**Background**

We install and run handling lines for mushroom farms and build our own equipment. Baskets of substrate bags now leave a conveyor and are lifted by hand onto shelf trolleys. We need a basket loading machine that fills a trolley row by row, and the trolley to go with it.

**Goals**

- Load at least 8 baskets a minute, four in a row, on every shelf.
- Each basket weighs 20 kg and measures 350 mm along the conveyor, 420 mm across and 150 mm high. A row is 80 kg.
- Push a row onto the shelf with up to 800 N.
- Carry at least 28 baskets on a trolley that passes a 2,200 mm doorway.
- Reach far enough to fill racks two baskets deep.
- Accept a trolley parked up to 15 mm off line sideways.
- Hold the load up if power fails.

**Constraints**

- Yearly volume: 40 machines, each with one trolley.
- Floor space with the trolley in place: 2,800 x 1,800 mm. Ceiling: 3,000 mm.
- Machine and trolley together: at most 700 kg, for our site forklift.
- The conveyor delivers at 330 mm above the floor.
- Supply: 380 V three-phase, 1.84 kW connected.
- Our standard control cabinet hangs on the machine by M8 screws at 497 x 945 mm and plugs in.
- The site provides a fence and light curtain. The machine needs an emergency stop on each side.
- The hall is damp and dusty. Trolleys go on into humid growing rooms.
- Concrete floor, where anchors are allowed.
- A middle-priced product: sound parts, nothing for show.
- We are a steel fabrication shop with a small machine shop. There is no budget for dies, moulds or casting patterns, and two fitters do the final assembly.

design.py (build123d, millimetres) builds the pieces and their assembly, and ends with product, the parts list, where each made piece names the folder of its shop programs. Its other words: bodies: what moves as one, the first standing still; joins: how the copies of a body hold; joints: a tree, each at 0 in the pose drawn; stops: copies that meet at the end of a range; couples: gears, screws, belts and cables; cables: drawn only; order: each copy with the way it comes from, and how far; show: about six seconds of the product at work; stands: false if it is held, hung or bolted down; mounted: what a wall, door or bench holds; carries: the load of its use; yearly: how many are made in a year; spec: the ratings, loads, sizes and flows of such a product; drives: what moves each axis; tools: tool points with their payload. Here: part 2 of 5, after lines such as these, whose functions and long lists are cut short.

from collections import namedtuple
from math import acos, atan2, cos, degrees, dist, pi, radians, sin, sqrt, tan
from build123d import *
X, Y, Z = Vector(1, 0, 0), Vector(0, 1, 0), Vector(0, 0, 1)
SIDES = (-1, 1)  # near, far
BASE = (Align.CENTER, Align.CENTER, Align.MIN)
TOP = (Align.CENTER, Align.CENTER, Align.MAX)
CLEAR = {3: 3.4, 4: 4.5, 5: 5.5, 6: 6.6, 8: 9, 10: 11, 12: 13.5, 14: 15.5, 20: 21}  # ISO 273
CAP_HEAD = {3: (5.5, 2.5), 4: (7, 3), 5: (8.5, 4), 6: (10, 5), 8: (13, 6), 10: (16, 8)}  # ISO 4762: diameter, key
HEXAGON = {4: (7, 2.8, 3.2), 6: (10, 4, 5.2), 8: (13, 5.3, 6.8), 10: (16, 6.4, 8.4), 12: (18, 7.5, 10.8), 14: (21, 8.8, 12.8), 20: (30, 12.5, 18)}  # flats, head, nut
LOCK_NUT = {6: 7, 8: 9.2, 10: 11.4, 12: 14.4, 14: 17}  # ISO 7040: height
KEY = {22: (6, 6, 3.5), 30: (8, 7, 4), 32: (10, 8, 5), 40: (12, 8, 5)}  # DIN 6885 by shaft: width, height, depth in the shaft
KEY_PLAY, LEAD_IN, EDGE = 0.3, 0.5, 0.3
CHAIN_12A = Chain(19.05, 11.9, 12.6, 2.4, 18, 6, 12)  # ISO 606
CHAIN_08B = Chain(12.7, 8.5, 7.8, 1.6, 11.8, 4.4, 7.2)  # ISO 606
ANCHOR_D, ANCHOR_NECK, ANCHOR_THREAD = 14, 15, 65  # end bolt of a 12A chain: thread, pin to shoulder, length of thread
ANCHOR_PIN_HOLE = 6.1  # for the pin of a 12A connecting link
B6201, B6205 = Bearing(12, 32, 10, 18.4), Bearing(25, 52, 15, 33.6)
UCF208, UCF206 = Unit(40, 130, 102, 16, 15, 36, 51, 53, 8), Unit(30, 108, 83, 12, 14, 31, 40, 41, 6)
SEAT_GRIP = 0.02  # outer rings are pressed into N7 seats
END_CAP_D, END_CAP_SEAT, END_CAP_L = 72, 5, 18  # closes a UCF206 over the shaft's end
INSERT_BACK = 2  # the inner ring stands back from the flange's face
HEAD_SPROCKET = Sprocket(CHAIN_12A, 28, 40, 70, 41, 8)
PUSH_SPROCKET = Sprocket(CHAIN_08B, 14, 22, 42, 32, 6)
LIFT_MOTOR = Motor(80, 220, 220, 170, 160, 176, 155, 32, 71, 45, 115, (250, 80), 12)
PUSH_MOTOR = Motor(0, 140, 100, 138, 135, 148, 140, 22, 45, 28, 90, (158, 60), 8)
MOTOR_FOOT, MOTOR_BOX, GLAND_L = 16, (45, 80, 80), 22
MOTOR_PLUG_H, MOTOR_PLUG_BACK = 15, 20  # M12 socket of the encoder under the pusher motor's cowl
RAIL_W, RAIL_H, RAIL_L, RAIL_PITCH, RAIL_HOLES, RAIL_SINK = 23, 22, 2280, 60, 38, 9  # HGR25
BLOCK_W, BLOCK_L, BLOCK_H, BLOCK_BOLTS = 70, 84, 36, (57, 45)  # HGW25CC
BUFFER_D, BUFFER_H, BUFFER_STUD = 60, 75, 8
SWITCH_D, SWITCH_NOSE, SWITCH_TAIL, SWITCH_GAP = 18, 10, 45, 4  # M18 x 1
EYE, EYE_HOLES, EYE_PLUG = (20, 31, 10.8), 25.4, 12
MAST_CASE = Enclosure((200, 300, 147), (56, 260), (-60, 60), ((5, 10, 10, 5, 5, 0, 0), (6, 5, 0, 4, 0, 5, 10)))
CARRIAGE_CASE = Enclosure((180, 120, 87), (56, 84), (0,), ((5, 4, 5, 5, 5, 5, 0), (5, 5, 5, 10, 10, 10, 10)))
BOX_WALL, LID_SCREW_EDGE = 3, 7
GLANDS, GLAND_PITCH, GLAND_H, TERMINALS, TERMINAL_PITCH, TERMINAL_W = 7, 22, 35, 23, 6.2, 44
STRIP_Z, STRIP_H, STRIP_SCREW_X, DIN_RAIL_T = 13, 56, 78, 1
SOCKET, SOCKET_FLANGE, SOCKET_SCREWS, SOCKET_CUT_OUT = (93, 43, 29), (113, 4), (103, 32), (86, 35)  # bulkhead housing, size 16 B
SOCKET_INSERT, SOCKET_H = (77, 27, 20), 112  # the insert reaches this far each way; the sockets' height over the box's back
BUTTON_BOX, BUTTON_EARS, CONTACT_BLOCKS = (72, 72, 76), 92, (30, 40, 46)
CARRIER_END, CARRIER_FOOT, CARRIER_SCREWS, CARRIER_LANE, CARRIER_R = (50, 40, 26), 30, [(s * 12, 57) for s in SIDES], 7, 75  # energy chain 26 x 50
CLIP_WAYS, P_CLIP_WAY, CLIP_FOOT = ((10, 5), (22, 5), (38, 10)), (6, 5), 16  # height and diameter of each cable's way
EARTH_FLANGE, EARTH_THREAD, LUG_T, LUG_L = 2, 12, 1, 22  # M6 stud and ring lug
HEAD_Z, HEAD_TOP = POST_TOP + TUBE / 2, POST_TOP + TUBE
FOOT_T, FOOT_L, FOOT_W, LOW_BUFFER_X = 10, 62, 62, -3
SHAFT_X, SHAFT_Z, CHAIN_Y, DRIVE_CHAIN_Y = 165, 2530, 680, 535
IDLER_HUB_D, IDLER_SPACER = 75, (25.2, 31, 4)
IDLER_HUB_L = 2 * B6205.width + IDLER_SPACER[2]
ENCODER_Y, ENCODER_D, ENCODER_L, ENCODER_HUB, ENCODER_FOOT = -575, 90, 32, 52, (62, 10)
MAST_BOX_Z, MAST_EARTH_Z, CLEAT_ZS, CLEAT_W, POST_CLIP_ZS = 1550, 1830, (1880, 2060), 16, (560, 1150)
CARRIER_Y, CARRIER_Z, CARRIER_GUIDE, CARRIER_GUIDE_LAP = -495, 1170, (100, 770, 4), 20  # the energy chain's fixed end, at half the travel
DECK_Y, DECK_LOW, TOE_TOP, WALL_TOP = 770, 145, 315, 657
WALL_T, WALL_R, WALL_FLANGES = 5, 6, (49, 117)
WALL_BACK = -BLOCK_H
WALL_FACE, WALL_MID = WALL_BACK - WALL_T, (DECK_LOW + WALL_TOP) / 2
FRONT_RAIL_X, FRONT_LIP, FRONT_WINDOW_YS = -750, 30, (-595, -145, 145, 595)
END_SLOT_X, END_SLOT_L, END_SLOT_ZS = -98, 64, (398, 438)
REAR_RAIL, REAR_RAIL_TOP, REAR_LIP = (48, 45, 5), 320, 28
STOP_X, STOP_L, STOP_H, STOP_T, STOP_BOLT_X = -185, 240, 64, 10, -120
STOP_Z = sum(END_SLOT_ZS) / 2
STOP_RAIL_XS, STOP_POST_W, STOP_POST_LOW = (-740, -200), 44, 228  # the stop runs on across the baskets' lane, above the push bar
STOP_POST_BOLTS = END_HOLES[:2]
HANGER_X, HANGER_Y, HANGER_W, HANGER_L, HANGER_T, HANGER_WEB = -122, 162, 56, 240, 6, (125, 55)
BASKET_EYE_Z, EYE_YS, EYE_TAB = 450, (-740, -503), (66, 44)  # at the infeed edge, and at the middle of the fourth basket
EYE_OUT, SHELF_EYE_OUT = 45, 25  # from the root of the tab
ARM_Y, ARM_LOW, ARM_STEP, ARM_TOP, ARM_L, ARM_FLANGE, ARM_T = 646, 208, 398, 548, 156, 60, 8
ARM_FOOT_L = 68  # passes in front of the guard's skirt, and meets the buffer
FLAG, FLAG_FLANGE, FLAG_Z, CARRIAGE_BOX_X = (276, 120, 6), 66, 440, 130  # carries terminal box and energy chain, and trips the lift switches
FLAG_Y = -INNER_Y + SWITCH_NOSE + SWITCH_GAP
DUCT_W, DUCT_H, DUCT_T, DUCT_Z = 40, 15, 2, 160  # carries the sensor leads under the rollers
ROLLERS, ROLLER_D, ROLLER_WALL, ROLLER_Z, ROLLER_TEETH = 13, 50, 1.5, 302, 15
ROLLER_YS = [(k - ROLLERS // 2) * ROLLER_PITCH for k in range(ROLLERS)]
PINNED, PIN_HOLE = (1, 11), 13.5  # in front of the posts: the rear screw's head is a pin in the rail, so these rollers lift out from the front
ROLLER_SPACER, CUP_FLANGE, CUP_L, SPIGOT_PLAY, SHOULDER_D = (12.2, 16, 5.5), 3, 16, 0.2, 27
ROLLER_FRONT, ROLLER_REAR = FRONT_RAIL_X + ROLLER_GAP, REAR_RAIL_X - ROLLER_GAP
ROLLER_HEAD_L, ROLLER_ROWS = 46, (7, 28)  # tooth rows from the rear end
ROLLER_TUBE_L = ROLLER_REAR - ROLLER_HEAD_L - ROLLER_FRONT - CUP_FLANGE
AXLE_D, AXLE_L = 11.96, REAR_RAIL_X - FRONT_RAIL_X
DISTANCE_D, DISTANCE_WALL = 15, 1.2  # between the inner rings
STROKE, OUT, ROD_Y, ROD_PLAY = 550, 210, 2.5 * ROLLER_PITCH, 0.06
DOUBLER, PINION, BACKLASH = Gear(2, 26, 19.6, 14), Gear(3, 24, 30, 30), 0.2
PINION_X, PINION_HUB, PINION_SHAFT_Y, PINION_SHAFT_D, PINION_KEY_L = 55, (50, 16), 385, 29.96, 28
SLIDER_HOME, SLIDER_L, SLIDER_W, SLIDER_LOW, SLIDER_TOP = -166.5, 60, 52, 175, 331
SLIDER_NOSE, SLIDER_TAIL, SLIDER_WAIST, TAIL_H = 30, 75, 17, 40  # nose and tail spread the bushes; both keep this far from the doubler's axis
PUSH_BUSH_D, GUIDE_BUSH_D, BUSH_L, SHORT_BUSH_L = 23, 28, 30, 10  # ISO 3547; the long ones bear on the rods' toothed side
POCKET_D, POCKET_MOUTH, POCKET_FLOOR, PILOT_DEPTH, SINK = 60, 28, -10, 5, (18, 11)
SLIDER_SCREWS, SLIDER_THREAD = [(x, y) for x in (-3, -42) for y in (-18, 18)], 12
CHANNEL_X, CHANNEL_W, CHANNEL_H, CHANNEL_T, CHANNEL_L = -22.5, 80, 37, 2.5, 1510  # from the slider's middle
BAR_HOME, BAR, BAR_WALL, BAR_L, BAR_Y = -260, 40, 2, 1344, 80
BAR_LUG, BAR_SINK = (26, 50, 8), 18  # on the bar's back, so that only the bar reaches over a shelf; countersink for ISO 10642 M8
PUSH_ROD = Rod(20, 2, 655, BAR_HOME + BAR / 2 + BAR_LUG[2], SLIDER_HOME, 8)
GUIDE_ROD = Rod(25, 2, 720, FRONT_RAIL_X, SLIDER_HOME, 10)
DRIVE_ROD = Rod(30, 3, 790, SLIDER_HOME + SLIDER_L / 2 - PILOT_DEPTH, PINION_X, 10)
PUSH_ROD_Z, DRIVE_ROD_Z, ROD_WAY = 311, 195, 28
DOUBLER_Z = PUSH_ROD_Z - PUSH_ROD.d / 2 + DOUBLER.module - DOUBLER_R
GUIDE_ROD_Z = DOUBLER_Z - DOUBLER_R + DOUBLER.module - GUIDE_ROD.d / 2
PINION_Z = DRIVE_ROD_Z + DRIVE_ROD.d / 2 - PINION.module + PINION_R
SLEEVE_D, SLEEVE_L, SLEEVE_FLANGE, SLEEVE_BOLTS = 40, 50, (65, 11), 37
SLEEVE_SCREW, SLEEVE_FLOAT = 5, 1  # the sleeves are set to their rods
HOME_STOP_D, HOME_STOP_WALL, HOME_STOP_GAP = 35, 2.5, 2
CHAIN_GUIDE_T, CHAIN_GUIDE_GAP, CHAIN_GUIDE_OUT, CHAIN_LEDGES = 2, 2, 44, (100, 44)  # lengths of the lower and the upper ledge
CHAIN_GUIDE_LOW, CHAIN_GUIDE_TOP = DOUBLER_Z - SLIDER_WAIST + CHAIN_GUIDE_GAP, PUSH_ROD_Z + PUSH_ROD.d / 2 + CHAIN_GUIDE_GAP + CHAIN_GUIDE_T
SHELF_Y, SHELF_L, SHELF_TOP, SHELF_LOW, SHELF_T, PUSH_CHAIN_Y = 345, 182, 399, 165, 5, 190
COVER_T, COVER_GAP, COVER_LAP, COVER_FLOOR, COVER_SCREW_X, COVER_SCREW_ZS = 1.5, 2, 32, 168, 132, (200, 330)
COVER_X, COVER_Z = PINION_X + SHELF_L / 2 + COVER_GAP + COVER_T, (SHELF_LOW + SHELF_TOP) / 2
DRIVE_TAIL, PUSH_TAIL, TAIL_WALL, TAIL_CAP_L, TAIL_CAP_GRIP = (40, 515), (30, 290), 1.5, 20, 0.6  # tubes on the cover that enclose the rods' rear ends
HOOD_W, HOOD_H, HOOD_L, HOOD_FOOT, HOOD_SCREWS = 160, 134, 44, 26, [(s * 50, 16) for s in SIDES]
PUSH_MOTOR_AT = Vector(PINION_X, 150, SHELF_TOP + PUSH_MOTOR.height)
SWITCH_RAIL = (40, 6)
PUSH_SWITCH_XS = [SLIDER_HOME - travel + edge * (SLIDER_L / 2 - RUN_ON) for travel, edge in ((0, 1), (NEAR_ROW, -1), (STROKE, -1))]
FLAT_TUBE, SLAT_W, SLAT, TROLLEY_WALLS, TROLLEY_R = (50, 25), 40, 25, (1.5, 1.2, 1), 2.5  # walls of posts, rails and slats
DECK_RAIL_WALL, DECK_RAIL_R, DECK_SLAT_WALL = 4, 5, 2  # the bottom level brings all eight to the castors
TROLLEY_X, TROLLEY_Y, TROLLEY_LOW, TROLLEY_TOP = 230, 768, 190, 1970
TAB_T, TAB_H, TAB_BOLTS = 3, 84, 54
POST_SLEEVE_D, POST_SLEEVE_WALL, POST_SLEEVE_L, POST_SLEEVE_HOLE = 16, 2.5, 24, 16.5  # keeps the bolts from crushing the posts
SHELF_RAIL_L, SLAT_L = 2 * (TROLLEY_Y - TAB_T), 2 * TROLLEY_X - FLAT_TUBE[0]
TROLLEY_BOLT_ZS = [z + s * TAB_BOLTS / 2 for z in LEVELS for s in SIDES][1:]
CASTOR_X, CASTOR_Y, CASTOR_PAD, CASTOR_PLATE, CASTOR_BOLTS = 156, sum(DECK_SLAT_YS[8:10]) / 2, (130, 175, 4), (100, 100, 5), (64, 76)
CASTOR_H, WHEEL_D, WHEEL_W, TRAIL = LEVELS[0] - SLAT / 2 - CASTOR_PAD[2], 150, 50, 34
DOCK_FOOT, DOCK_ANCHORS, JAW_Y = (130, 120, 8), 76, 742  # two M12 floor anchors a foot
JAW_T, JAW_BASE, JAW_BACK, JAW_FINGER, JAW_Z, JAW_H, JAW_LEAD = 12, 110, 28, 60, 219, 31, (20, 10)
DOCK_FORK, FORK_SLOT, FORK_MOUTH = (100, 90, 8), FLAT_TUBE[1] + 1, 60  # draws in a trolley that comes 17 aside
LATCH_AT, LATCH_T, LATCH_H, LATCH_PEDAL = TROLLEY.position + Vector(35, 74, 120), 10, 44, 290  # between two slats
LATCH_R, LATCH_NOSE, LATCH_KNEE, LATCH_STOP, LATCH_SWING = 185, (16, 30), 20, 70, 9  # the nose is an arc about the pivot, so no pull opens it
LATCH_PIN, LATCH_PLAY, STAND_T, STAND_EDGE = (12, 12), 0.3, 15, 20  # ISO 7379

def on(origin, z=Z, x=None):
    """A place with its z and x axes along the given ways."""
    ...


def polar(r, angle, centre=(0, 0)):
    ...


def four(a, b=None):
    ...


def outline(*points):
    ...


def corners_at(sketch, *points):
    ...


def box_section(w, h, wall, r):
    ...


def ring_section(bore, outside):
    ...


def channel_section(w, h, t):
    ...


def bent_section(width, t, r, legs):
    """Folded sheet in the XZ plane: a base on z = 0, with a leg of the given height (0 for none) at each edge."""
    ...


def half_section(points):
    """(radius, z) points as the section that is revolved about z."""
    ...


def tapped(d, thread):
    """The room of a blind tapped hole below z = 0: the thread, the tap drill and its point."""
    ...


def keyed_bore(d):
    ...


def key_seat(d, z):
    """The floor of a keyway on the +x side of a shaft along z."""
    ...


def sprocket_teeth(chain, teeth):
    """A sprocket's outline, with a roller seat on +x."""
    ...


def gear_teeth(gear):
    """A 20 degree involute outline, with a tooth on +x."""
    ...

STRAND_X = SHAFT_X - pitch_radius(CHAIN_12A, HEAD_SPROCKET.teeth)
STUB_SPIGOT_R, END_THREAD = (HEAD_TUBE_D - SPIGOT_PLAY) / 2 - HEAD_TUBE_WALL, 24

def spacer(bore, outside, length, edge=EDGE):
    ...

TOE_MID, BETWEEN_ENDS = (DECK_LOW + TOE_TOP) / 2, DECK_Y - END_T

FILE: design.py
def make_rear_rail():
    h, w, t = REAR_RAIL
    mid = REAR_RAIL_TOP - h / 2
    with BuildPart() as rail:
        extrude(bent_section(h, t, t, (REAR_LIP, w)), BETWEEN_ENDS, both=True)
        for k, y in enumerate(ROLLER_YS):
            with Locations((ROLLER_Z - mid, y)):
                Hole((PIN_HOLE if k in PINNED else CLEAR[8]) / 2, t)
        with Locations([(PUSH_ROD_Z - mid, s * ROD_Y) for s in SIDES]):  # the push rods pass
            Box(ROD_WAY, ROD_WAY, w, align=BASE, mode=Mode.SUBTRACT)
    return rail.part


CHAIN_GUIDE_Z, CHAIN_GUIDE_H = (CHAIN_GUIDE_LOW + CHAIN_GUIDE_TOP) / 2, CHAIN_GUIDE_TOP - CHAIN_GUIDE_LOW


def make_chain_guide():
    """Its ledges keep the slack strands of a roller chain off the slider's tail and the push rod."""
    r = 2.5
    with BuildPart() as guide:
        extrude(bent_section(CHAIN_GUIDE_H, CHAIN_GUIDE_T, r, (CHAIN_GUIDE_OUT, CHAIN_GUIDE_OUT)), CHAIN_LEDGES[0] / 2, both=True)
        with BuildSketch():  # room for the rollers' sprockets
            with Locations([(CHAIN_GUIDE_H / 3, s * sum(CHAIN_LEDGES) / 2) for s in SIDES]):
                RectangleRounded(CHAIN_GUIDE_H, CHAIN_LEDGES[0], 5)
        extrude(amount=CHAIN_GUIDE_OUT, mode=Mode.SUBTRACT)
        with Locations((PUSH_ROD_Z - ROD_WAY / 2 - CHAIN_GUIDE_Z, 0)):  # is set flush with the rear rail's notch
            Box(CHAIN_GUIDE_H, ROD_WAY, r + CHAIN_GUIDE_T + 1, align=(Align.MIN, Align.CENTER, Align.MIN), mode=Mode.SUBTRACT)
    return guide.part


ARM_Z, ARM_H = (ARM_LOW + ARM_TOP) / 2, ARM_TOP - ARM_LOW
ARM_HOLE = Vector(ARM_H / 2, STRAND_X - WALL_BACK, CHAIN_Y - ARM_Y)


def make_far_anchor_arm():
    """Its x is up, and its y runs back from the wall."""
    with BuildPart() as arm:
        extrude(bent_section(ARM_H, ARM_T, 10, (ARM_FLANGE, ARM_FLANGE)), ARM_L, dir=Y)
        with BuildSketch():
            with Locations((ARM_STEP - ARM_Z, ARM_FOOT_L)):
                RectangleRounded(ARM_H, ARM_L, 15, align=(Align.MAX, Align.MIN))
        extrude(amount=ARM_FLANGE, mode=Mode.SUBTRACT)
        with Locations(on(ARM_HOLE, X)):
            Hole(CLEAR[ANCHOR_D] / 2, ARM_T)
    return arm.part


def make_anchor_arm():
    far = make_far_anchor_arm()
    with BuildPart() as arm:
        add(far)
        mirror(about=Plane.YZ, mode=Mode.REPLACE)
    return arm.part


def make_drive_shelf():
    leg = SHELF_TOP - SHELF_LOW
    with BuildPart() as shelf:
        extrude(bent_section(2 * SHELF_Y, SHELF_T, WALL_R, (leg, leg)), SHELF_L / 2, both=True)
        with BuildSketch():
            with Locations((PUSH_CHAIN_Y, 0)):
                RectangleRounded(32, 110, 6)
            with Locations((PUSH_MOTOR_AT.Y - PUSH_MOTOR.gear_l / 2, 0)), Locations(four(*PUSH_MOTOR.feet[::-1])):
                Circle(CLEAR[PUSH_MOTOR.bolt] / 2)
            with Locations([(PUSH_CHAIN_Y + HOOD_L / 2 + out, x) for x, out in HOOD_SCREWS]):
                Circle(5 / 2)
        extrude(amount=SHELF_T, mode=Mode.SUBTRACT)
        with BuildSketch(Plane((0, 0, SHELF_TOP - PINION_Z), x_dir=Y, z_dir=X)):  # UCF206 flanges
            with Locations((SHELF_L / 2, -4)):  # the shaft goes in from behind, and its pinions drop into mesh
                SlotCenterToCenter(SHELF_L, 41)
            with Locations([(COVER_SCREW_X - PINION_X, PINION_Z - z) for z in COVER_SCREW_ZS]):
                Circle(5 / 2)
            with Locations(four(UCF206.bolts)):
                Circle(CLEAR[10] / 2)
        extrude(amount=SHELF_Y, both=True, mode=Mode.SUBTRACT)
    return shelf.part


def make_drive_cover():
    w, h, relief = 2 * (SHELF_Y + COVER_T), SHELF_TOP - SHELF_LOW, 8
    with BuildPart() as cover:
        extrude(bent_section(h, COVER_T, COVER_T, (COVER_FLOOR, 0)), w / 2 - relief, both=True)
        extrude(Rot(0, 0, 90) * bent_section(w, COVER_T, COVER_T, (COVER_LAP, COVER_LAP)), h / 2 - relief, both=True)
        for (d, _), z in ((PUSH_TAIL, PUSH_ROD_Z), (DRIVE_TAIL, DRIVE_ROD_Z)):
            with Locations([(z - COVER_Z, s * ROD_Y) for s in SIDES]):
                Hole(d / 2 - TAIL_WALL, COVER_T)
        with Locations([on((z - COVER_Z, s * w / 2, COVER_X - COVER_SCREW_X), Y * s) for s in SIDES for z in COVER_SCREW_ZS]):
            Hole(CLEAR[5] / 2, COVER_T)
    return cover.part


def tail_tube(d, length):
    return spacer(d - 2 * TAIL_WALL, d, length, edge=0)


def make_drive_tail_tube():
    return tail_tube(*DRIVE_TAIL)


def make_push_tail_tube():
    return tail_tube(*PUSH_TAIL)


def make_hood_band():
    with BuildPart() as band:
        extrude(bent_section(HOOD_W, COVER_T, COVER_T, (HOOD_H, HOOD_H)), HOOD_L / 2, both=True)
    return band.part


def make_hood_back():
    with BuildPart() as back:
        extrude(bent_section(HOOD_H, COVER_T, COVER_T, (HOOD_FOOT, 0)), HOOD_W / 2, both=True)
        fillet(back.edges().filter_by(Axis.Z).group_by(Axis.X)[-1], 2 * COVER_T)
        with Locations([on((-HOOD_H / 2, x, out), -X) for x, out in HOOD_SCREWS]):
            Hole(CLEAR[5] / 2, COVER_T)
    return back.part


def make_hood_front():
    with BuildPart() as front:
        with BuildSketch() as side:
            Rectangle(HOOD_W, HOOD_H, align=(Align.CENTER, Align.MIN))
            fillet(side.vertices().group_by(Axis.Y)[-1], 2 * COVER_T)
            SlotCenterToCenter(2 * PUSH_MOTOR.height, PUSH_SPROCKET.hub + 10, rotation=90, mode=Mode.SUBTRACT)
        extrude(amount=COVER_T)
    return front.part


def make_cable_duct():
    with BuildPart() as duct:
        extrude(channel_section(DUCT_W, DUCT_H, DUCT_T), WALL_FACE - FRONT_RAIL_X, dir=Z)
    return duct.part


def make_home_stop():
    return spacer(HOME_STOP_D - 2 * HOME_STOP_WALL, HOME_STOP_D, WALL_FACE - SLIDER_HOME - SLIDER_L / 2 - SLIDER_TAIL - HOME_STOP_GAP, edge=0)


CARRIER_END_Z = FLAG_Z - CARRIER_END[1]
FLAG_FLANGE_HOLES = [(FLAG[0], FLAG_Z - CARRIER_END_Z - up, CARRIER_Y + aside - FLAG_Y) for aside, up in CARRIER_SCREWS]


def make_flag_plate():
    length, h, t = FLAG
    with BuildPart() as plate:
        extrude(Pos(length / 2, 0) * bent_section(length, t, 8, (0, FLAG_FLANGE)), h / 2, both=True)
        with Locations((CARRIAGE_BOX_X - WALL_BACK, 0)), Locations(four(*CARRIAGE_CASE.screws)):
            Hole(5 / 2)
        with Locations([on(at, X) for at in FLAG_FLANGE_HOLES]):
            Hole(5 / 2, t)
    return plate.part


def make_switch_rail():
    with BuildPart() as rail:
        with BuildSketch():
            Rectangle(WALL_FACE - FRONT_RAIL_X, SWITCH_RAIL[0], align=(Align.MIN, Align.CENTER))
            with Locations([(x - FRONT_RAIL_X, 0) for x in PUSH_SWITCH_XS]):
                Circle(SWITCH_D / 2, mode=Mode.SUBTRACT)
        extrude(amount=SWITCH_RAIL[1])
    return rail.part


HANGER_TOP = WALL_TOP - WALL_T


def make_sensor_hanger():
    with BuildPart() as hanger:
        with BuildSketch() as side:
            Rectangle(HANGER_W, HANGER_L, align=(Align.CENTER, Align.MAX))
            fillet(side.vertices().group_by(Axis.Y)[0], 18)
            with Locations([(0, BASKET_EYE_Z - HANGER_TOP + s * EYE_HOLES / 2) for s in SIDES]):
                Circle(3 / 2, mode=Mode.SUBTRACT)
        extrude(amount=HANGER_T)
    return hanger.part


def make_hanger_web():
    with BuildPart() as web:
        with BuildSketch():
            Rectangle(*HANGER_WEB, align=(Align.MIN, Align.MAX))
        extrude(amount=HANGER_T)
    return web.part


def make_sensor_tab():
    with BuildPart() as tab:
        with BuildSketch() as side:
            with Locations((-EYE_OUT, 0)):
                Rectangle(*EYE_TAB, align=(Align.MIN, Align.CENTER))
            fillet(side.vertices().group_by(Axis.X)[-1], 5)
            with Locations([(out - EYE_OUT, s * EYE_HOLES / 2) for s in SIDES for out in (EYE_OUT, SHELF_EYE_OUT)]):
                Circle(3 / 2, mode=Mode.SUBTRACT)
        extrude(amount=HANGER_T)
    return tab.part


def make_end_stop():
    with BuildPart() as stop:
        with BuildSketch():
            RectangleRounded(STOP_L, STOP_H, 16)
            with Locations([(STOP_BOLT_X - STOP_X, z - STOP_Z) for z in END_SLOT_ZS]):
                Circle(8 / 2, mode=Mode.SUBTRACT)
        extrude(amount=STOP_T)
    return stop.part


STOP_RAIL_Z = STOP_Z - STOP_H / 2 + BAR / 2


def make_stop_rail():
    with BuildPart() as rail:
        extrude(box_section(BAR, BAR, BAR_WALL, 2 * BAR_WALL), STOP_RAIL_XS[1] - STOP_RAIL_XS[0])
    return rail.part


def make_stop_post():
    with BuildPart() as post:
        with BuildSketch():
            RectangleRounded(STOP_POST_W, STOP_RAIL_Z + BAR / 2 - STOP_POST_LOW, 4, align=(Align.CENTER, Align.MIN))
            with Locations([(0, z - STOP_POST_LOW) for _, z in STOP_POST_BOLTS]):
                Circle(CLEAR[8] / 2, mode=Mode.SUBTRACT)
        extrude(amount=STOP_T)
    return post.part


# ================================================================ rollers
def make_roller_tube():
    with BuildPart() as tube:
        extrude(ring_section(ROLLER_D - 2 * ROLLER_WALL, ROLLER_D), ROLLER_TUBE_L)
    return tube.part


CUP_R, CUP_SEAT_R = (ROLLER_D - SPIGOT_PLAY) / 2 - ROLLER_WALL, (B6201.outside - SEAT_GRIP) / 2
CUP_OUTSIDE = [(ROLLER_D / 2 - 1.5, 0), (ROLLER_D / 2, -1.5), (ROLLER_D / 2, -CUP_FLANGE), (CUP_R, -CUP_FLANGE), (CUP_R, LEAD_IN - CUP_L), (CUP_R - LEAD_IN, -CUP_L)]
CUP_INSIDE = [(CUP_SEAT_R + LEAD_IN, 0), (CUP_SEAT_R, -LEAD_IN), (CUP_SEAT_R, -B6201.width), (SHOULDER_D / 2, -B6201.width), (SHOULDER_D / 2, -CUP_L)]  # seat of a 6201


def make_roller_cup():
    with BuildPart() as cup:
        revolve(half_section(CUP_OUTSIDE + CUP_INSIDE[::-1]), Axis.Z)
    return cup.part


def make_distance_tube():
    with BuildPart() as tube:
        extrude(ring_section(DISTANCE_D - 2 * DISTANCE_WALL, DISTANCE_D), ROLLER_REAR - ROLLER_FRONT - 2 * B6201.width)
    return tube.part


def make_roller_axle():
    with BuildPart() as axle:
        Cylinder(AXLE_D / 2, AXLE_L, align=BASE)  # slides through two 6201
        chamfer(axle.edges().filter_by(GeomType.CIRCLE), EDGE)
        with Locations(on((0, 0, 0), -Z), on((0, 0, AXLE_L))):
            add(tapped(8, END_THREAD), mode=Mode.SUBTRACT)
    return axle.part


# ================================================================ pusher
def rack_gaps(rod):
    """Middles of the tooth gaps from the rod's front end: the stroke, and two more at each end."""
    step = pi * rod.module * (-1 if rod is GUIDE_ROD else 1)
    return sorted(rod.mesh - rod.front + k * step for k in range(-2, round(STROKE / abs(step)) + 3))


def toothed_rod(rod):
    """A round rack along x with its teeth up."""
    m = rod.module
    line, slope = rod.d / 2 - m, tan(radians(20))
    low, high = pi * m / 4 - 1.25 * m * slope, pi * m / 4 + 1.25 * m * slope
    gap = outline((-low, line - 1.25 * m), (low, line - 1.25 * m), (high, line + 1.25 * m), (-high, line + 1.25 * m))
    with BuildPart() as rack:
        with BuildSketch(Plane.YZ):
            Circle((rod.d - ROD_PLAY) / 2)
        extrude(amount=rod.length)
        chamfer(rack.edges().filter_by(GeomType.CIRCLE), EDGE)
        with Locations(on((0, 0, 0), -X)):
            add(tapped(rod.screw, END_THREAD), mode=Mode.SUBTRACT)
        with BuildSketch(Plane.XZ):
            with Locations([(x, 0) for x in rack_gaps(rod)]):
                add(gap)
        extrude(amount=rod.d, both=True, mode=Mode.SUBTRACT)
    return rack.part


def make_push_rod():
    return toothed_rod(PUSH_ROD)


def make_guide_rod():
    return toothed_rod(GUIDE_ROD)


def make_drive_rod():
    return toothed_rod(DRIVE_ROD)


SLIDER_BORES = [(PUSH_BUSH_D, PUSH_ROD_Z - DOUBLER_Z, (-SLIDER_L / 2 - SLIDER_NOSE, SLIDER_L / 2)),  # diameter H7, height, ends
                (GUIDE_BUSH_D, GUIDE_ROD_Z - DOUBLER_Z, (-SLIDER_L / 2, SLIDER_L / 2 + SLIDER_TAIL))]


def make_slider():
    """Its origin is on the doubler pinion's axis."""
    with BuildPart() as slider:
        with Locations((0, 0, SLIDER_LOW - DOUBLER_Z)):
            Box(SLIDER_L, SLIDER_W, SLIDER_TOP - SLIDER_LOW, align=BASE)
        with Locations((-SLIDER_L / 2, 0, SLIDER_WAIST)):
            Box(SLIDER_NOSE, SLIDER_W, SLIDER_TOP - DOUBLER_Z - SLIDER_WAIST, align=(Align.MAX, Align.CENTER, Align.MIN))
        with Locations((SLIDER_L / 2, 0, -SLIDER_WAIST)):
            Box(SLIDER_TAIL, SLIDER_W, TAIL_H, align=(Align.MIN, Align.CENTER, Align.MAX))
        for d, z, ends in SLIDER_BORES:
            with Locations([on((x, 0, z), X * s) for s, x in zip(SIDES, ends)]):
                CounterSinkHole(d / 2, d / 2 + LEAD_IN, (ends[1] - ends[0]) / 2, 90)
        with Locations(on((-SLIDER_L / 2, 0, DRIVE_ROD_Z - DOUBLER_Z), -X)):
            CounterBoreHole(CLEAR[DRIVE_ROD.screw] / 2, SINK[0] / 2, SINK[1], SLIDER_L)
        with Locations(on((SLIDER_L / 2, 0, DRIVE_ROD_Z - DOUBLER_Z), X)):
            Hole(DRIVE_ROD.d / 2, PILOT_DEPTH)
            Cone(DRIVE_ROD.d / 2, DRIVE_ROD.d / 2 + LEAD_IN, LEAD_IN, align=TOP, mode=Mode.SUBTRACT)
        with BuildSketch(Plane((0, POCKET_FLOOR, 0), x_dir=X, z_dir=Y)):
            Circle(POCKET_D / 2)
            Rectangle(SLIDER_L + 2, POCKET_MOUTH)
        extrude(amount=SLIDER_W, mode=Mode.SUBTRACT)
        with Locations(on((0, POCKET_FLOOR, 0), Y)):  # ISO 7379 shoulder screw
            Hole(10 / 2)
        with Locations([(x, y, SLIDER_TOP - DOUBLER_Z) for x, y in SLIDER_SCREWS]):
            add(tapped(6, SLIDER_THREAD), mode=Mode.SUBTRACT)
    return slider.part


def make_doubler_pinion():
    with BuildPart() as pinion:
        extrude(gear_teeth(DOUBLER), DOUBLER.width, dir=Z)
        with Locations(on((0, 0, 0), -Z), on((0, 0, DOUBLER.width))):  # H7 seat of a 12 x 14 wrapped bush
            CounterSinkHole(DOUBLER.bore / 2, DOUBLER.bore / 2 + LEAD_IN, DOUBLER.width / 2, 90)
    return pinion.part


PINION_L, PINION_GRUB_Z = PINION.width + PINION_HUB[1], PINION.width + PINION_HUB[1] / 2


def make_drive_pinion():
    with BuildPart() as pinion:
        extrude(gear_teeth(PINION), PINION.width, dir=Z)
        Cylinder(PINION_HUB[0] / 2, PINION_L, align=BASE)
        chamfer(pinion.edges().group_by(Axis.Z)[-1], LEAD_IN)
        with Locations(on((0, 0, 0), -Z), on((0, 0, PINION_L))):
            CounterSinkHole(PINION.bore / 2, PINION.bore / 2 + LEAD_IN, PINION_L / 2, 90)
        extrude(keyed_bore(PINION.bore), PINION_L, mode=Mode.SUBTRACT)  # DIN 6885 8 x 7
        with Locations(on((0, PINION_HUB[0] / 2, PINION_GRUB_Z), Y)):
            Hole(6 / 2, PINION_HUB[0] / 2)
    return pinion.part


PINION_KEY_YS = (-ROD_Y, ROD_Y, PUSH_CHAIN_Y - 12)


def make_pinion_shaft():
    with BuildPart() as shaft:
        Cylinder(PINION_SHAFT_D / 2, 2 * PINION_SHAFT_Y)
        chamfer(shaft.edges().filter_by(GeomType.CIRCLE), EDGE)
        with BuildSketch(*[key_seat(PINION.bore, y) for y in PINION_KEY_YS]):  # DIN 6885 8 x 7
            SlotOverall(PINION_KEY_L, KEY[PINION.bore][0])
        extrude(amount=KEY[PINION.bore][1], mode=Mode.SUBTRACT)
    return shaft.part


def make_rod_sleeve():
    d, t = SLEEVE_FLANGE
    with BuildPart() as sleeve:
        extrude(ring_section(DRIVE_ROD.d, d), -t)
        extrude(ring_section(DRIVE_ROD.d, SLEEVE_D), SLEEVE_L)
        rims = sleeve.edges().filter_by(GeomType.CIRCLE).group_by(Axis.Z)
        chamfer(rims[0] + rims[-1], LEAD_IN)
        with Locations(four(SLEEVE_BOLTS)):
            Hole((SLEEVE_SCREW + SLEEVE_FLOAT) / 2)
    return sleeve.part


def make_pusher_channel():
    with BuildPart() as channel:
        extrude(bent_section(CHANNEL_W, CHANNEL_T, 2.5, (CHANNEL_H, CHANNEL_H)), CHANNEL_L / 2, both=True)
        fillet(channel.edges().filter_by(Axis.X).group_by(Axis.Z)[-1], 12)
        with Locations([(x - CHANNEL_X, s * ROD_Y + y) for s in SIDES for x, y in SLIDER_SCREWS]):
            Hole(CLEAR[6] / 2)
    return channel.part


def make_push_bar():
    with BuildPart() as bar:
        extrude(box_section(BAR, BAR, BAR_WALL, 2 * BAR_WALL), BAR_L)
    return bar.part


def make_bar_lug():
    w, h, t = BAR_LUG
    with BuildPart() as lug:
        with BuildSketch():
            Circle(w / 2)
            Rectangle(w, h, align=(Align.CENTER, Align.MIN))
        extrude(amount=t)
        with Locations(on((0, 0, 0), -Z)):
            CounterSinkHole(CLEAR[PUSH_ROD.screw] / 2, BAR_SINK / 2, t, 90)
    return lug.part

# ================================================================ trolley
def make_trolley_post():
    with BuildPart() as post:
        extrude(box_section(*FLAT_TUBE, TROLLEY_WALLS[0], TROLLEY_R), TROLLEY_TOP - TROLLEY_LOW)
        with Locations([on((0, FLAT_TUBE[1] / 2, z - TROLLEY_LOW), Y) for z in TROLLEY_BOLT_ZS]):
            CounterBoreHole(CLEAR[10] / 2, POST_SLEEVE_HOLE / 2, FLAT_TUBE[1] / 2, FLAT_TUBE[1])
    return post.part


def make_post_sleeve():
    return spacer(POST_SLEEVE_D - 2 * POST_SLEEVE_WALL, POST_SLEEVE_D, POST_SLEEVE_L, edge=0)


def make_shelf_rail():
    with BuildPart() as rail:
        extrude(box_section(*FLAT_TUBE, TROLLEY_WALLS[1], TROLLEY_R), SHELF_RAIL_L)
    return rail.part


def make_deck_rail():
    with BuildPart() as rail:
        extrude(box_section(*FLAT_TUBE, DECK_RAIL_WALL, DECK_RAIL_R), SHELF_RAIL_L)
    return rail.part


def make_deck_slat():
    with BuildPart() as slat:
        extrude(box_section(SLAT_W, SLAT, DECK_SLAT_WALL, 2 * DECK_SLAT_WALL), SLAT_L)
    return slat.part


def make_slat():
    with BuildPart() as slat:
        extrude(box_section(SLAT_W, SLAT, TROLLEY_WALLS[2], TROLLEY_R), SLAT_L)
    return slat.part


def make_shelf_tab():
    with BuildPart() as tab:
        with BuildSketch():
            RectangleRounded(FLAT_TUBE[0], TAB_H, 6)
            with GridLocations(0, TAB_BOLTS, 1, 2):
                Circle(CLEAR[10] / 2, mode=Mode.SUBTRACT)
        extrude(amount=TAB_T)
    return tab.part


def make_deck_tab():
    with BuildPart() as tab:
        with BuildSketch():
            with Locations((0, (TAB_H - SLAT) / 4)):
                RectangleRounded(FLAT_TUBE[0], (TAB_H + SLAT) / 2, TROLLEY_R)
            with Locations((0, TAB_BOLTS / 2)):
                Circle(CLEAR[10] / 2, mode=Mode.SUBTRACT)
        extrude(amount=TAB_T)
    return tab.part


def make_castor_pad():
    with BuildPart() as pad:
        with BuildSketch():
            RectangleRounded(*CASTOR_PAD[:2], 6)
            with Locations(four(*CASTOR_BOLTS)):
                Circle(CLEAR[10] / 2, mode=Mode.SUBTRACT)
        extrude(amount=CASTOR_PAD[2])
    return pad.part


# ================================================================ dock
def make_dock_foot():
    with BuildPart() as foot:
        with BuildSketch():
            RectangleRounded(*DOCK_FOOT[:2], 10)
            with GridLocations(0, DOCK_ANCHORS, 1, 2):
                Circle(CLEAR[12] / 2, mode=Mode.SUBTRACT)
        extrude(amount=DOCK_FOOT[2])
    return foot.part


def make_dock_jaw():
    """Its throat sets the trolley's distance from the deck, and its finger holds the rail down."""
    under, tip = JAW_Z - DOCK_FOOT[2], -JAW_BACK - JAW_FINGER
    lead, rise = JAW_LEAD
    head = [(0, under + JAW_H), (tip, under + JAW_H), (tip, under + rise), (tip + lead, under), (-JAW_BACK, under)]
    with BuildPart() as jaw:
        with BuildSketch() as side:
            add(outline((0, 0), *head, (-JAW_BACK, under - 2 * SLAT), (-JAW_BASE, JAW_T), (-JAW_BASE, 0)))
            fillet(corners_at(side, *head), 5)
        extrude(amount=JAW_T)
    return jaw.part


def make_dock_fork():
    length, w, t = DOCK_FORK
    half = [(2, FORK_SLOT / 2), (-FLAT_TUBE[0], FORK_SLOT / 2), (-length, FORK_MOUTH / 2), (-length, w / 2), (JAW_BACK, w / 2)]
    with BuildPart() as fork:
        with BuildSketch() as plan:
            add(outline(*half, *[(x, -y) for x, y in half[::-1]]))
            fillet(plan.vertices().group_by(Axis.X)[0], 5)
        extrude(amount=t, dir=Z)
    return fork.part


STAND_H, STOP_PIN = LATCH_AT.Z - DOCK_FOOT[2], polar(LATCH_STOP, 180 - LATCH_SWING / 2)


def make_latch_stand():
    with BuildPart() as stand:
        with BuildSketch() as side:
            with Locations((-LATCH_STOP / 2, -STAND_H)):
                Rectangle(LATCH_STOP + 2 * STAND_EDGE, STAND_H + STAND_EDGE, align=(Align.CENTER, Align.MIN))
            fillet(side.vertices().group_by(Axis.Y)[-1], 10)
            with Locations((0, 0), STOP_PIN):
                Circle(10 / 2, mode=Mode.SUBTRACT)
        extrude(amount=STAND_T)
    return stand.part


def make_dock_latch():
    """The pedal's weight keeps the nose up behind the rail; a toe under the pedal frees the trolley."""
    half, d = LATCH_H / 2, LATCH_PIN[0] + LATCH_PLAY
    chin, tip = (polar(LATCH_R, angle) for angle in LATCH_NOSE)
    with BuildPart() as latch:
        with BuildSketch() as side:
            with BuildLine():
                Polyline(tip, (LATCH_KNEE, half), (-LATCH_PEDAL, half), (-LATCH_PEDAL, -half), (LATCH_KNEE, -half), chin)
                CenterArc((0, 0), LATCH_R, LATCH_NOSE[0], LATCH_NOSE[1] - LATCH_NOSE[0])
            make_face()
            fillet(side.vertices().group_by(Axis.X)[0], 15)
            fillet(corners_at(side, chin, tip), 2)
            Circle(d / 2, mode=Mode.SUBTRACT)
            with Locations((STOP_PIN[0], 0)):
                SlotCenterToCenter(2 * STOP_PIN[1] - LATCH_PLAY, d, rotation=90, mode=Mode.SUBTRACT)
        extrude(amount=LATCH_T)
    return latch.part


# ================================================================ bought parts
def hexagon(flats, z=0):
    with BuildSketch(Plane.XY.offset(z)) as section:
        RegularPolygon(flats / 2, 6, major_radius=False)
    return section.sketch


def cap_screw(d, length):
    head, key = CAP_HEAD[d]
    with BuildPart() as screw:
        Cylinder(head / 2, d, align=BASE)
        Cylinder(d / 2, length, align=TOP)
        extrude(hexagon(key, d), -0.55 * d, mode=Mode.SUBTRACT)
    return screw.part


def make_bar_screw():
    with BuildPart() as screw:  # ISO 10642 M8 x 25
        revolve(half_section([(0, -25), (4, -25), (4, -4.96), (8.96, 0), (0, 0)]), Axis.Z)
        extrude(hexagon(5), -3.5, mode=Mode.SUBTRACT)
    return screw.part


def hex_bolt(d, length):
    with BuildPart() as bolt:
        extrude(hexagon(HEXAGON[d][0]), HEXAGON[d][1])
        Cylinder(d / 2, length, align=TOP)
    return bolt.part


def set_screw(d, length):
    with BuildPart() as screw:
        Cylinder(d / 2, length, align=TOP)
        extrude(hexagon(d / 2), -0.4 * d, mode=Mode.SUBTRACT)
    return screw.part


def nut(d):
    with BuildPart() as body:
        extrude(hexagon(HEXAGON[d][0]), HEXAGON[d][2])
        Hole(d / 2)
    return body.part


def lock_nut(d):
    with BuildPart() as body:
        extrude(hexagon(HEXAGON[d][0]), HEXAGON[d][2])
        Cylinder(0.45 * HEXAGON[d][0], LOCK_NUT[d], align=BASE)
        Hole(d / 2)
    return body.part


def make_flange_nut():
    with BuildPart() as body:  # DIN 6923 M10
        extrude(hexagon(15), 10)
        Cylinder(21.8 / 2, 2, align=BASE)
        Hole(10 / 2)
    return body.part


def shoulder_screw(length):
    with BuildPart() as screw:  # ISO 7379, 12 with M10
        revolve(half_section([(0, -16), (5, -16), (5, 0), (5.98, 0), (5.98, length), (9, length), (9, length + 9), (0, length + 9)]), Axis.Z)
        extrude(hexagon(6, length + 9), -5, mode=Mode.SUBTRACT)
    return screw.part


def parallel_key(d, length):
    with BuildPart() as key:
        with BuildSketch():
            SlotOverall(length, KEY[d][0])
        extrude(amount=KEY[d][1])
    return key.part


def inner_ring(bearing):
    return spacer(bearing.bore, bearing.race, bearing.width)


def outer_ring(bearing):
    return spacer(bearing.race + 0.1, bearing.outside, bearing.width)


def race_section(bore, outside, start, end, at, play=0):
    r, ridge = outside / 2 + play, 4 + play
    return half_section([(bore / 2, start), (r, start), (r, at - ridge), (r + 4, at - ridge), (r + 4, at + ridge), (r, at + ridge), (r, end), (bore / 2, end)])


def flange_housing(unit, capped=False):
    with BuildPart() as housing:
        with BuildSketch():
            RectangleRounded(unit.side, unit.side, (unit.side - unit.bolts) / 2)
            with Locations(four(unit.bolts)):
                Circle(unit.hole / 2, mode=Mode.SUBTRACT)
        extrude(amount=unit.flange)
        Cone(0.42 * unit.side, 0.36 * unit.side, unit.boss, align=BASE)
        revolve(race_section(0, unit.ring, 0, unit.boss, unit.boss / 2, 0.04), Axis.Z, mode=Mode.SUBTRACT)
        if capped:
            with Locations((0, 0, unit.boss)):
                Hole(END_CAP_D / 2, END_CAP_SEAT)
    return housing.part


def make_bearing_cap():
    with BuildPart() as cap:
        Cylinder(END_CAP_D / 2, END_CAP_L, align=BASE)
        fillet(cap.edges().group_by(Axis.Z)[-1], 4)
        offset(amount=-1, openings=cap.faces().sort_by(Axis.Z)[0])
    return cap.part


def insert_grub(unit):
    """Where the set screw's tip meets the shaft."""
    return on((0, unit.bore / 2, (unit.boss + unit.length) / 2), Y)


def flange_insert(unit):
    with BuildPart() as ring:
        revolve(race_section(unit.bore, unit.ring, INSERT_BACK, unit.length, unit.boss / 2), Axis.Z)
        with Locations(insert_grub(unit)):
            Hole(unit.grub / 2, unit.bore / 2)
    return ring.part


def hub_grub(wheel):
    return on((0, wheel.bore / 2, wheel.length - wheel.chain.tooth / 2 - 1.5 * wheel.grub), Y)


def sprocket(wheel):
    with BuildPart() as body:
        extrude(sprocket_teeth(wheel.chain, wheel.teeth), wheel.chain.tooth / 2, both=True)
        Cylinder(wheel.hub / 2, wheel.length - wheel.chain.tooth / 2, align=BASE)
        with Locations((0, 0, wheel.length - wheel.chain.tooth / 2)):
            CounterSinkHole(wheel.bore / 2, wheel.bore / 2 + 1, wheel.length, 90)
        extrude(keyed_bore(wheel.bore), wheel.length, both=True, mode=Mode.SUBTRACT)
        if wheel.grub:
            with Locations(hub_grub(wheel)):
                Hole(wheel.grub / 2, (wheel.hub - wheel.bore) / 2)
    return body.part


def make_idler_sprocket():
    with BuildPart() as body:
        extrude(sprocket_teeth(CHAIN_12A, HEAD_SPROCKET.teeth), CHAIN_12A.tooth / 2, both=True)
        Cylinder(IDLER_HUB_D / 2, IDLER_HUB_L)
        with Locations([on((0, 0, s * IDLER_HUB_L / 2), Z * s) for s in SIDES]):  # seats of two 6205
            CounterBoreHole(B6205.outside / 2 - 3, (B6205.outside - SEAT_GRIP) / 2, B6205.width, IDLER_HUB_L / 2)
    return body.part


def make_roller_head():
    neck, flange, end = 21, 4 - ROLLER_HEAD_L, -ROLLER_HEAD_L - 15
    with BuildPart() as head:
        for row in ROLLER_ROWS:
            extrude(Pos(0, 0, -row) * sprocket_teeth(CHAIN_08B, ROLLER_TEETH), CHAIN_08B.tooth / 2, both=True)
        Hole(neck - 1)
        revolve(half_section([(neck, 0), (neck, flange), (ROLLER_D / 2, flange), (ROLLER_D / 2, -ROLLER_HEAD_L), (CUP_R, -ROLLER_HEAD_L), (CUP_R, end),
                              (SHOULDER_D / 2, end), *CUP_INSIDE[-2::-1]]), Axis.Z)
    return head.part


def link_plate(chain, z, outer=True):
    """A waisted side plate round pins at the origin and one pitch along x."""
    r, p = chain.height * (0.44 if outer else 0.5), chain.pitch
    u, v = polar(r, 60)
    with BuildSketch(Plane.XY.offset(z)) as plate:
        with BuildLine():
            ThreePointArc((u, v), (-r, 0), (u, -v))
            ThreePointArc((u, -v), (p / 2, -0.72 * r), (p - u, -v))
            ThreePointArc((p - u, -v), (p + r, 0), (p - u, v))
            ThreePointArc((p - u, v), (p / 2, 0.72 * r), (u, v))
        make_face()
    return plate.sketch


def roller_chain(chain, pins, endless=True):
    """Inner and outer links in turn; a length of chain ends in two connecting links."""
    half, t = chain.inner / 2, chain.plate
    places = [Location((*a, 0), degrees(atan2(b[1] - a[1], b[0] - a[0]))) for a, b in zip(pins, pins[1:] + pins[:endless])]
    with BuildPart() as inner:
        for s in SIDES:
            extrude(link_plate(chain, s * half, outer=False), t, dir=Z * s)
        with Locations((0, 0), (chain.pitch, 0)):
            Cylinder(chain.roller / 2, chain.inner)
    with BuildPart() as outer:
        for s in SIDES:
            extrude(link_plate(chain, s * (half + t)), t, dir=Z * s)
        with Locations([(x, 0, s * (half + 2 * t)) for x in (0, chain.pitch) for s in SIDES]):  # pin ends
            Hole(chain.pin / 2, t / 2)
    kinds = ([inner, outer] if endless else [outer, inner]) * (len(pins) // 2)
    links = [solid.moved(place) for kind, place in zip(kinds, places) for solid in kind.part.solids()]
    with BuildPart() as loop:
        add(links[0].fuse(*links[1:]))
        if not endless:
            with Locations(pins[0], pins[-1]):
                Cylinder(chain.pin / 2, 2 * (half + 3 * t))
    return loop.part


def make_anchor_bolt():
    """Its eye is as wide as an inner link, and lies at the origin."""
    chain = CHAIN_12A
    with BuildPart() as bolt:
        with BuildSketch(Plane.XZ):
            Circle(chain.height / 2)
            Rectangle(chain.height, ANCHOR_NECK, align=(Align.CENTER, Align.MAX))
            Circle(ANCHOR_PIN_HOLE / 2, mode=Mode.SUBTRACT)
        extrude(amount=chain.inner / 2 + chain.plate, both=True)
        with Locations((0, 0, -ANCHOR_NECK)):
            Cylinder(ANCHOR_D / 2, ANCHOR_THREAD, align=TOP)
    return bolt.part


def motor_gland(motor):
    """Where the cable enters a gearmotor's terminal box; the gland points toward the fan."""
    return Vector(-motor.body_d / 2 - MOTOR_BOX[0] / 2, 0, -motor.gear_l - (motor.body_l + MOTOR_BOX[2]) / 2)


MOTOR_PLUG = Vector(0, PUSH_MOTOR.cowl_d / 2 + MOTOR_PLUG_H, -PUSH_MOTOR.gear_l - PUSH_MOTOR.body_l - MOTOR_PLUG_BACK)


def gearmotor(motor):
    """An inline helical gearmotor: output face on z = 0, fan toward -z, feet toward -y, terminal box toward -x."""
    neck, tail = -motor.gear_l, -motor.gear_l - motor.body_l
    end = tail - motor.cowl_l
    with BuildPart() as case:
        with Locations((0, 0, neck)):
            Cylinder(motor.gear_d / 2, motor.gear_l - motor.nose, align=BASE)
        fillet(case.edges().group_by(Axis.Z)[0], 8)
        fillet(case.edges().group_by(Axis.Z)[-1], 12)
        Cylinder(motor.gear_d / 5, motor.gear_l, align=TOP)  # boss of the output bearing
        with Locations((0, 0, tail)):  # cowl over fan and brake
            Cylinder(motor.cowl_d / 2, motor.cowl_l, align=TOP)
        fillet(case.edges().group_by(Axis.Z)[0], 16)
        with Locations((0, 0, neck)), PolarLocations(motor.gear_d / 2 - 14, 6):  # tie bolts
            Cylinder(6, 8, align=TOP)
        with Locations((0, 0, tail - motor.cowl_l / 2)), PolarLocations(motor.cowl_d / 2, 4, 45):  # heads of the cowl's screws
            Cylinder(5, 6, rotation=(0, 90, 0))
        with Locations(motor_gland(motor)):
            Box(*MOTOR_BOX, align=BASE)
            with Locations((MOTOR_BOX[0] / 2, 0, 10)):
                Box(36, 50, 60, align=BASE)
            Cylinder(11, GLAND_L, align=TOP)
            Cylinder(5.2, GLAND_L, align=TOP, mode=Mode.SUBTRACT)
        if motor is PUSH_MOTOR:
            with Locations(on(MOTOR_PLUG, Y)):
                Cylinder(7, 2 * MOTOR_PLUG_H, align=TOP)
        if motor.height:
            with Locations(on((0, -motor.height, neck / 2), Y)):
                Box(motor.feet[0] + 2.5 * motor.bolt, motor.feet[1] + 32, MOTOR_FOOT, align=BASE)
                Box(0.6 * motor.gear_d, motor.feet[1] + 10, motor.height / 2, align=BASE)
                with Locations([(x, y, MOTOR_FOOT) for x, y in four(*motor.feet)]):
                    Hole(CLEAR[motor.bolt] / 2, MOTOR_FOOT)
        else:
            with BuildSketch():
                RectangleRounded(motor.feet[0] + 26, motor.feet[1] + 26, 13)
            extrude(amount=-MOTOR_FOOT)
            with Locations(four(*motor.feet)):
                Hole(motor.bolt / 2, MOTOR_FOOT)
        revolve(race_section(0, motor.shaft_d, -61, 0, -20, 0.04), Axis.Z, mode=Mode.SUBTRACT)
        with BuildSketch(Plane.XY.offset(neck)):  # finned stator housing
            Circle(motor.body_d / 2 - 12)
            with PolarLocations(motor.body_d / 2 - 8, 32):
                Rectangle(16, 4)
        extrude(amount=-motor.body_l)
        with BuildSketch(Plane.XY.offset(end)):  # air inlet
            if motor is LIFT_MOTOR:
                with Locations([(10 * i, 10 * j) for i in range(-6, 7) for j in range(-6, 7) if (i + j) % 2 and i * i + j * j < 34]):
                    Rectangle(9, 9, rotation=45)
            else:
                for d in range(24, motor.cowl_d - 36, 20):
                    add(ring_section(d - 12, d))
                with PolarLocations(0, 3):
                    Rectangle(motor.cowl_d, 4, mode=Mode.SUBTRACT)
        extrude(amount=12, mode=Mode.SUBTRACT)
    return case.part


def motor_key(motor):
    return key_seat(motor.shaft_d, motor.shaft_l - motor.key_l / 2 - 3)


def output_shaft(motor):
    with BuildPart() as shaft:
        revolve(race_section(0, motor.shaft_d, -60, motor.shaft_l, -20), Axis.Z)
        chamfer(shaft.edges().group_by(Axis.Z)[-1], 1)
        with BuildSketch(motor_key(motor)):
            SlotOverall(motor.key_l, KEY[motor.shaft_d][0])
        extrude(amount=motor.shaft_d, mode=Mode.SUBTRACT)
        if motor is LIFT_MOTOR:
            with Locations((0, 0, motor.shaft_l)):  # for the washer that keeps the sprocket on
                add(tapped(10, END_THREAD), mode=Mode.SUBTRACT)
    return shaft.part


def rail_section(play=0):
    half = [(RAIL_W / 2, 0), (RAIL_W / 2, 5), (8.5, 9.5), (8.5, 12), (RAIL_W / 2, 16.5), (RAIL_W / 2, RAIL_H)]
    with BuildSketch() as section:
        add(outline(*half, *[(-x, z) for x, z in half[::-1]]))
        fillet([v for v in section.vertices() if v.Y > 0], 3)
        if play:
            offset(amount=play, kind=Kind.INTERSECTION)
    return Plane.XZ * section.sketch


def make_guide_rail():
    with BuildPart() as rail:
        extrude(rail_section(), RAIL_L / 2, both=True)
        with Locations((0, 0, RAIL_H)), GridLocations(0, RAIL_PITCH, 1, RAIL_HOLES):
            CounterBoreHole(3.5, 5.5, RAIL_SINK, RAIL_H)
    return rail.part


def make_guide_block():
    with BuildPart() as block:
        with Locations((0, 0, BLOCK_H)):
            Box(BLOCK_W, 58, 14, align=TOP)
            with Locations((0, 0, -1)):  # ball returns and wipers
                Box(47, BLOCK_L, 29.5, align=TOP)
            with Locations(four(*BLOCK_BOLTS)):
                Hole(8 / 2, 14)
        extrude(rail_section(0.04), BLOCK_L, both=True, mode=Mode.SUBTRACT)
    return block.part


def make_buffer():
    with BuildPart() as buffer:
        Cylinder(BUFFER_D / 2, BUFFER_H, align=BASE)
        fillet(buffer.edges().group_by(Axis.Z)[-1], 4)
        Cylinder(BUFFER_STUD / 2, FOOT_T - 1, align=TOP)
    return buffer.part


def make_encoder():
    drop = SHAFT_Z - HEAD_TOP
    with BuildPart() as case:
        Cylinder(ENCODER_D / 2, ENCODER_L, align=BASE)
        extrude(outline((30, 0), (44, 0), (44, drop - 2), (ENCODER_FOOT[0] + 10, drop - 2), (ENCODER_FOOT[0] + 10, drop), (30, drop)), 2 * ENCODER_FOOT[1], dir=Z)  # tether
        with Locations(on((ENCODER_FOOT[0], drop, ENCODER_FOOT[1]), Y)):
            Hole(CLEAR[5] / 2, 2)
        with Locations(on((ENCODER_D / 2, 0, ENCODER_L / 2), X)):  # M12 plug
            Cylinder(7, 30)
        revolve(race_section(0, ENCODER_HUB, 0, ENCODER_L, ENCODER_L / 2, 0.04), Axis.Z, mode=Mode.SUBTRACT)
    return case.part


ENCODER_GRUB = on((0, UCF208.bore / 2, ENCODER_L + 6), Y)


def make_encoder_hub():
    with BuildPart() as hub:
        revolve(race_section(UCF208.bore, ENCODER_HUB, 0, ENCODER_L + 12, ENCODER_L / 2), Axis.Z)
        with Locations(ENCODER_GRUB):
            Hole(6 / 2, 10)
    return hub.part


def make_switch():
    with BuildPart() as switch:
        revolve(half_section([(0, -SWITCH_NOSE), (SWITCH_D / 2, -SWITCH_NOSE), (SWITCH_D / 2, 25), (7, 25), (7, 38), (4, SWITCH_TAIL), (0, SWITCH_TAIL)]), Axis.Z)  # barrel and M12 plug
        extrude(hexagon(24), 4)
    return switch.part


def make_photo_eye():
    with BuildPart() as eye:
        Box(*EYE, align=BASE)
        with Locations(on((EYE[0] / 2, 0, EYE[2] / 2), X)):  # M8 plug
            Cylinder(4.5, EYE_PLUG, align=BASE)
        with GridLocations(0, EYE_HOLES, 1, 2):
            Hole(CLEAR[3] / 2)
    return eye.part


GLAND_XS = [GLAND_PITCH * (k - (GLANDS - 1) / 2) for k in range(GLANDS)]


def lid_screws(case):
    return four(*[side - 2 * LID_SCREW_EDGE for side in case.size[:2]])


SOCKET_SEATS = [on((MAST_CASE.size[0] / 2, y, SOCKET_H), X) for y in MAST_CASE.strips]  # power, signals; they face the cabinet


def terminal_box(case):
    w, h, d = case.size
    with BuildPart() as box:
        with BuildSketch():
            RectangleRounded(w, h, 6)
        extrude(amount=d)
        with BuildSketch(Plane.XY.offset(BOX_WALL)):
            Rectangle(w - 2 * BOX_WALL, h - 2 * BOX_WALL)
            with Locations(lid_screws(case)):
                Rectangle(12, 12, mode=Mode.SUBTRACT)
        extrude(amount=d, mode=Mode.SUBTRACT)
        with Locations(four(*case.screws)):
            Hole(CLEAR[5] / 2, BOX_WALL)
        with Locations([(s * STRIP_SCREW_X, y, STRIP_Z) for y in case.strips for s in SIDES]):
            Cylinder(6, STRIP_Z, align=TOP)
            Hole(4 / 2, STRIP_Z - 2)
        with Locations([(x, y, d) for x, y in lid_screws(case)]):
            Hole(4 / 2, 12)
        for s, x, lead in [(s, x, lead) for s, row in zip(SIDES, case.glands) for x, lead in zip(GLAND_XS, row) if lead]:
            with Locations(on((x, -s * h / 2, GLAND_H), Y * -s)):
                Cylinder(lead / 2 + 5, GLAND_L, align=BASE)
                Hole(lead / 2, GLAND_L)
        if case is MAST_CASE:
            with Locations(SOCKET_SEATS):
                Box(*SOCKET_CUT_OUT, BOX_WALL, align=TOP, mode=Mode.SUBTRACT)
                with Locations(four(*SOCKET_SCREWS)):
                    Hole(CLEAR[4] / 2, BOX_WALL)
    return box.part


def box_lid(case):
    with BuildPart() as lid:
        with BuildSketch():
            RectangleRounded(*case.size[:2], 6)
            with Locations(lid_screws(case)):
                Circle(CLEAR[4] / 2, mode=Mode.SUBTRACT)
        extrude(amount=BOX_WALL)
    return lid.part


def socket(columns, rows):
    w, h, reach = SOCKET_INSERT
    with BuildPart() as housing:
        with BuildSketch():
            RectangleRounded(SOCKET_FLANGE[0], SOCKET[1], 4)
            with Locations(four(*SOCKET_SCREWS)):
                Circle(CLEAR[4] / 2, mode=Mode.SUBTRACT)
        extrude(amount=SOCKET_FLANGE[1])
        extrude(box_section(*SOCKET[:2], 4, 6), SOCKET[2])
        Box(w, h, 2 * reach)
        with Locations((0, 0, reach)), GridLocations(w / (columns + 1), h / (rows + 1), columns, rows):
            Box(3, 3, 16, mode=Mode.SUBTRACT)
    return housing.part


def make_terminal_strip():
    with BuildPart() as strip:
        extrude(Plane.YZ * channel_section(35, 7.5, DIN_RAIL_T), STRIP_SCREW_X + 6, both=True)  # 35 mm DIN rail
        with GridLocations(2 * STRIP_SCREW_X, 0, 2, 1):
            Hole(CLEAR[4] / 2)
        with Locations((0, 0, STRIP_H)), GridLocations(TERMINAL_PITCH, 0, TERMINALS, 1):
            Box(TERMINAL_PITCH - 0.5, TERMINAL_W, STRIP_H - 7.5, align=TOP)
    return strip.part


def make_stop_button():
    with BuildPart() as button:
        revolve(half_section([(0, -12), (11, -12), (11, 0), (15, 0), (15, 12), (10, 12), (10, 20), (20, 20), (20, 28), (12, 34), (0, 34)]), Axis.Z)
        with Locations((0, 0, -CONTACT_BLOCKS[2])):
            Box(*CONTACT_BLOCKS[:2], CONTACT_BLOCKS[2] - BOX_WALL, align=BASE)
    return button.part


def make_button_box():
    w, h, d = BUTTON_BOX
    with BuildPart() as box:
        with BuildSketch():
            RectangleRounded(w, h, 6)
        extrude(amount=d)
        with BuildSketch():
            SlotCenterToCenter(BUTTON_EARS, 18)
            with GridLocations(BUTTON_EARS, 0, 2, 1):
                Circle(CLEAR[5] / 2, mode=Mode.SUBTRACT)
        extrude(amount=BOX_WALL)
        with Locations((0, 0, d / 2)):
            Box(*[side - 2 * BOX_WALL for side in BUTTON_BOX], mode=Mode.SUBTRACT)
        with Locations((0, 0, d)):
            Hole(22 / 2, BOX_WALL)
        with Locations(on((0, -h / 2, GLAND_H), -Y)):
            Cylinder(7.5, GLAND_L, align=BASE)
            Hole(P_CLIP_WAY[1] / 2, GLAND_L)
    return box.part


def make_carrier_bracket():
    """The energy chain leaves along -y from the origin; its two cables are clamped here."""
    w, length, h = CARRIER_END
    with BuildPart() as bracket:
        Box(w, length, h, align=(Align.CENTER, Align.MIN, Align.MIN))
        Box(w, length + CARRIER_FOOT, BOX_WALL, align=(Align.CENTER, Align.MIN, Align.MIN))
        with Locations([on((s * CARRIER_LANE, 0, h / 2), Y) for s in SIDES]):
            Hole(10 / 2)
        with Locations(CARRIER_SCREWS):
            Hole(CLEAR[5] / 2)
    return bracket.part


def make_cable_cleat():
    with BuildPart() as cleat:
        Box(GLANDS * GLAND_PITCH, CLEAT_W, GLAND_H + 10, align=BASE)
        for x, lead in zip(GLAND_XS, MAST_CASE.glands[1]):
            if lead:
                with Locations(on((x, 0, GLAND_H), Y)):
                    Hole(lead / 2, CLEAT_W)
        with Locations([(s * GLAND_PITCH, 0, GLAND_H + 10) for s in SIDES]):
            CounterBoreHole(CLEAR[5] / 2, 5, GLAND_H + 10 - BOX_WALL)
    return cleat.part


def cable_clip(*ways):
    top, toe = ways[-1][0] + ways[-1][1] / 2 + 4, -CLIP_FOOT - 7
    with BuildPart() as clip:
        extrude(half_section([(toe, 0), (9, 0), (9, top), (-9, top), (-9, BOX_WALL), (toe, BOX_WALL)]), 7, both=True)
        for z, d in ways:
            with Locations(on((0, 0, z), Y)):
                Hole(d / 2)
        with Locations((-CLIP_FOOT, 0)):
            Hole(CLEAR[5] / 2)
    return clip.part


def make_earth_stud():
    with BuildPart() as stud:
        Cylinder(12 / 2, EARTH_FLANGE, align=TOP)
        Cylinder(6 / 2, EARTH_THREAD, align=BASE)
    return stud.part


def make_earth_lug():
    with BuildPart() as lug:
        with BuildSketch():
            Circle(12 / 2)
            Rectangle(LUG_L, 4, align=(Align.MIN, Align.CENTER))
            Circle(CLEAR[6] / 2, mode=Mode.SUBTRACT)
        extrude(amount=LUG_T)
        with Locations(on((LUG_L, 0, 3.5), X)):  # crimped barrel
            Cylinder(3, 12, align=TOP)
    return lug.part


def wall_grommet(hole):
    r = hole / 2
    with BuildPart() as grommet:
        revolve(half_section([(r - 3, -2), (r + 2, -2), (r + 2, 0), (r, 0), (r, WALL_T), (r + 1, WALL_T), (r, WALL_T + 2), (r - 3, WALL_T + 2)]), Axis.Z)
    return grommet.part


def make_bar_plug():
    with BuildPart() as plug:
        with BuildSketch():
            RectangleRounded(BAR, BAR, 2 * BAR_WALL)
        extrude(amount=3)
        extrude(box_section(BAR - 2 * BAR_WALL, BAR - 2 * BAR_WALL, 1.5, BAR_WALL), -14)  # its ribs fold over in the tube and grip it
    return plug.part


def tail_cap(d):
    with BuildPart() as cap:
        Cylinder(d / 2 + 1.5, 2, align=BASE)
        extrude(ring_section(d - TAIL_CAP_GRIP, d + 3), -TAIL_CAP_L)
    return cap.part


WHEEL_AT = on((TRAIL, 0, WHEEL_D / 2 - CASTOR_H), Y)


def make_castor_fork():
    t, hub, inside = CASTOR_PLATE[2], WHEEL_AT.position.Z, WHEEL_W / 2 + 4
    with BuildPart() as fork:
        with BuildSketch(Plane.XZ) as side:
            add(outline((-34, -20), (TRAIL - 18, hub - 16), (TRAIL + 20, hub - 16), (42, -20)))
            fillet(side.vertices().group_by(Axis.Y)[0], 15)
        extrude(amount=inside + t, both=True)
        with Locations((0, 0, -20 - t)):
            Box(2 * WHEEL_D, 2 * inside, WHEEL_D, align=TOP, mode=Mode.SUBTRACT)
        with Locations((0, 0, -t)):  # swivel head
            Cylinder(36, 20 - t, align=TOP)
        with Locations((TRAIL + 25, 0, -20)):  # pedal that locks wheel and swivel
            Box(50, 36, t, align=TOP)
        with Locations(WHEEL_AT):  # axle bolt
            Cylinder(6, 2 * inside + 34)
        for s in SIDES:
            extrude(WHEEL_AT * hexagon(18, s * (inside + t)), s * 9)
    return fork.part
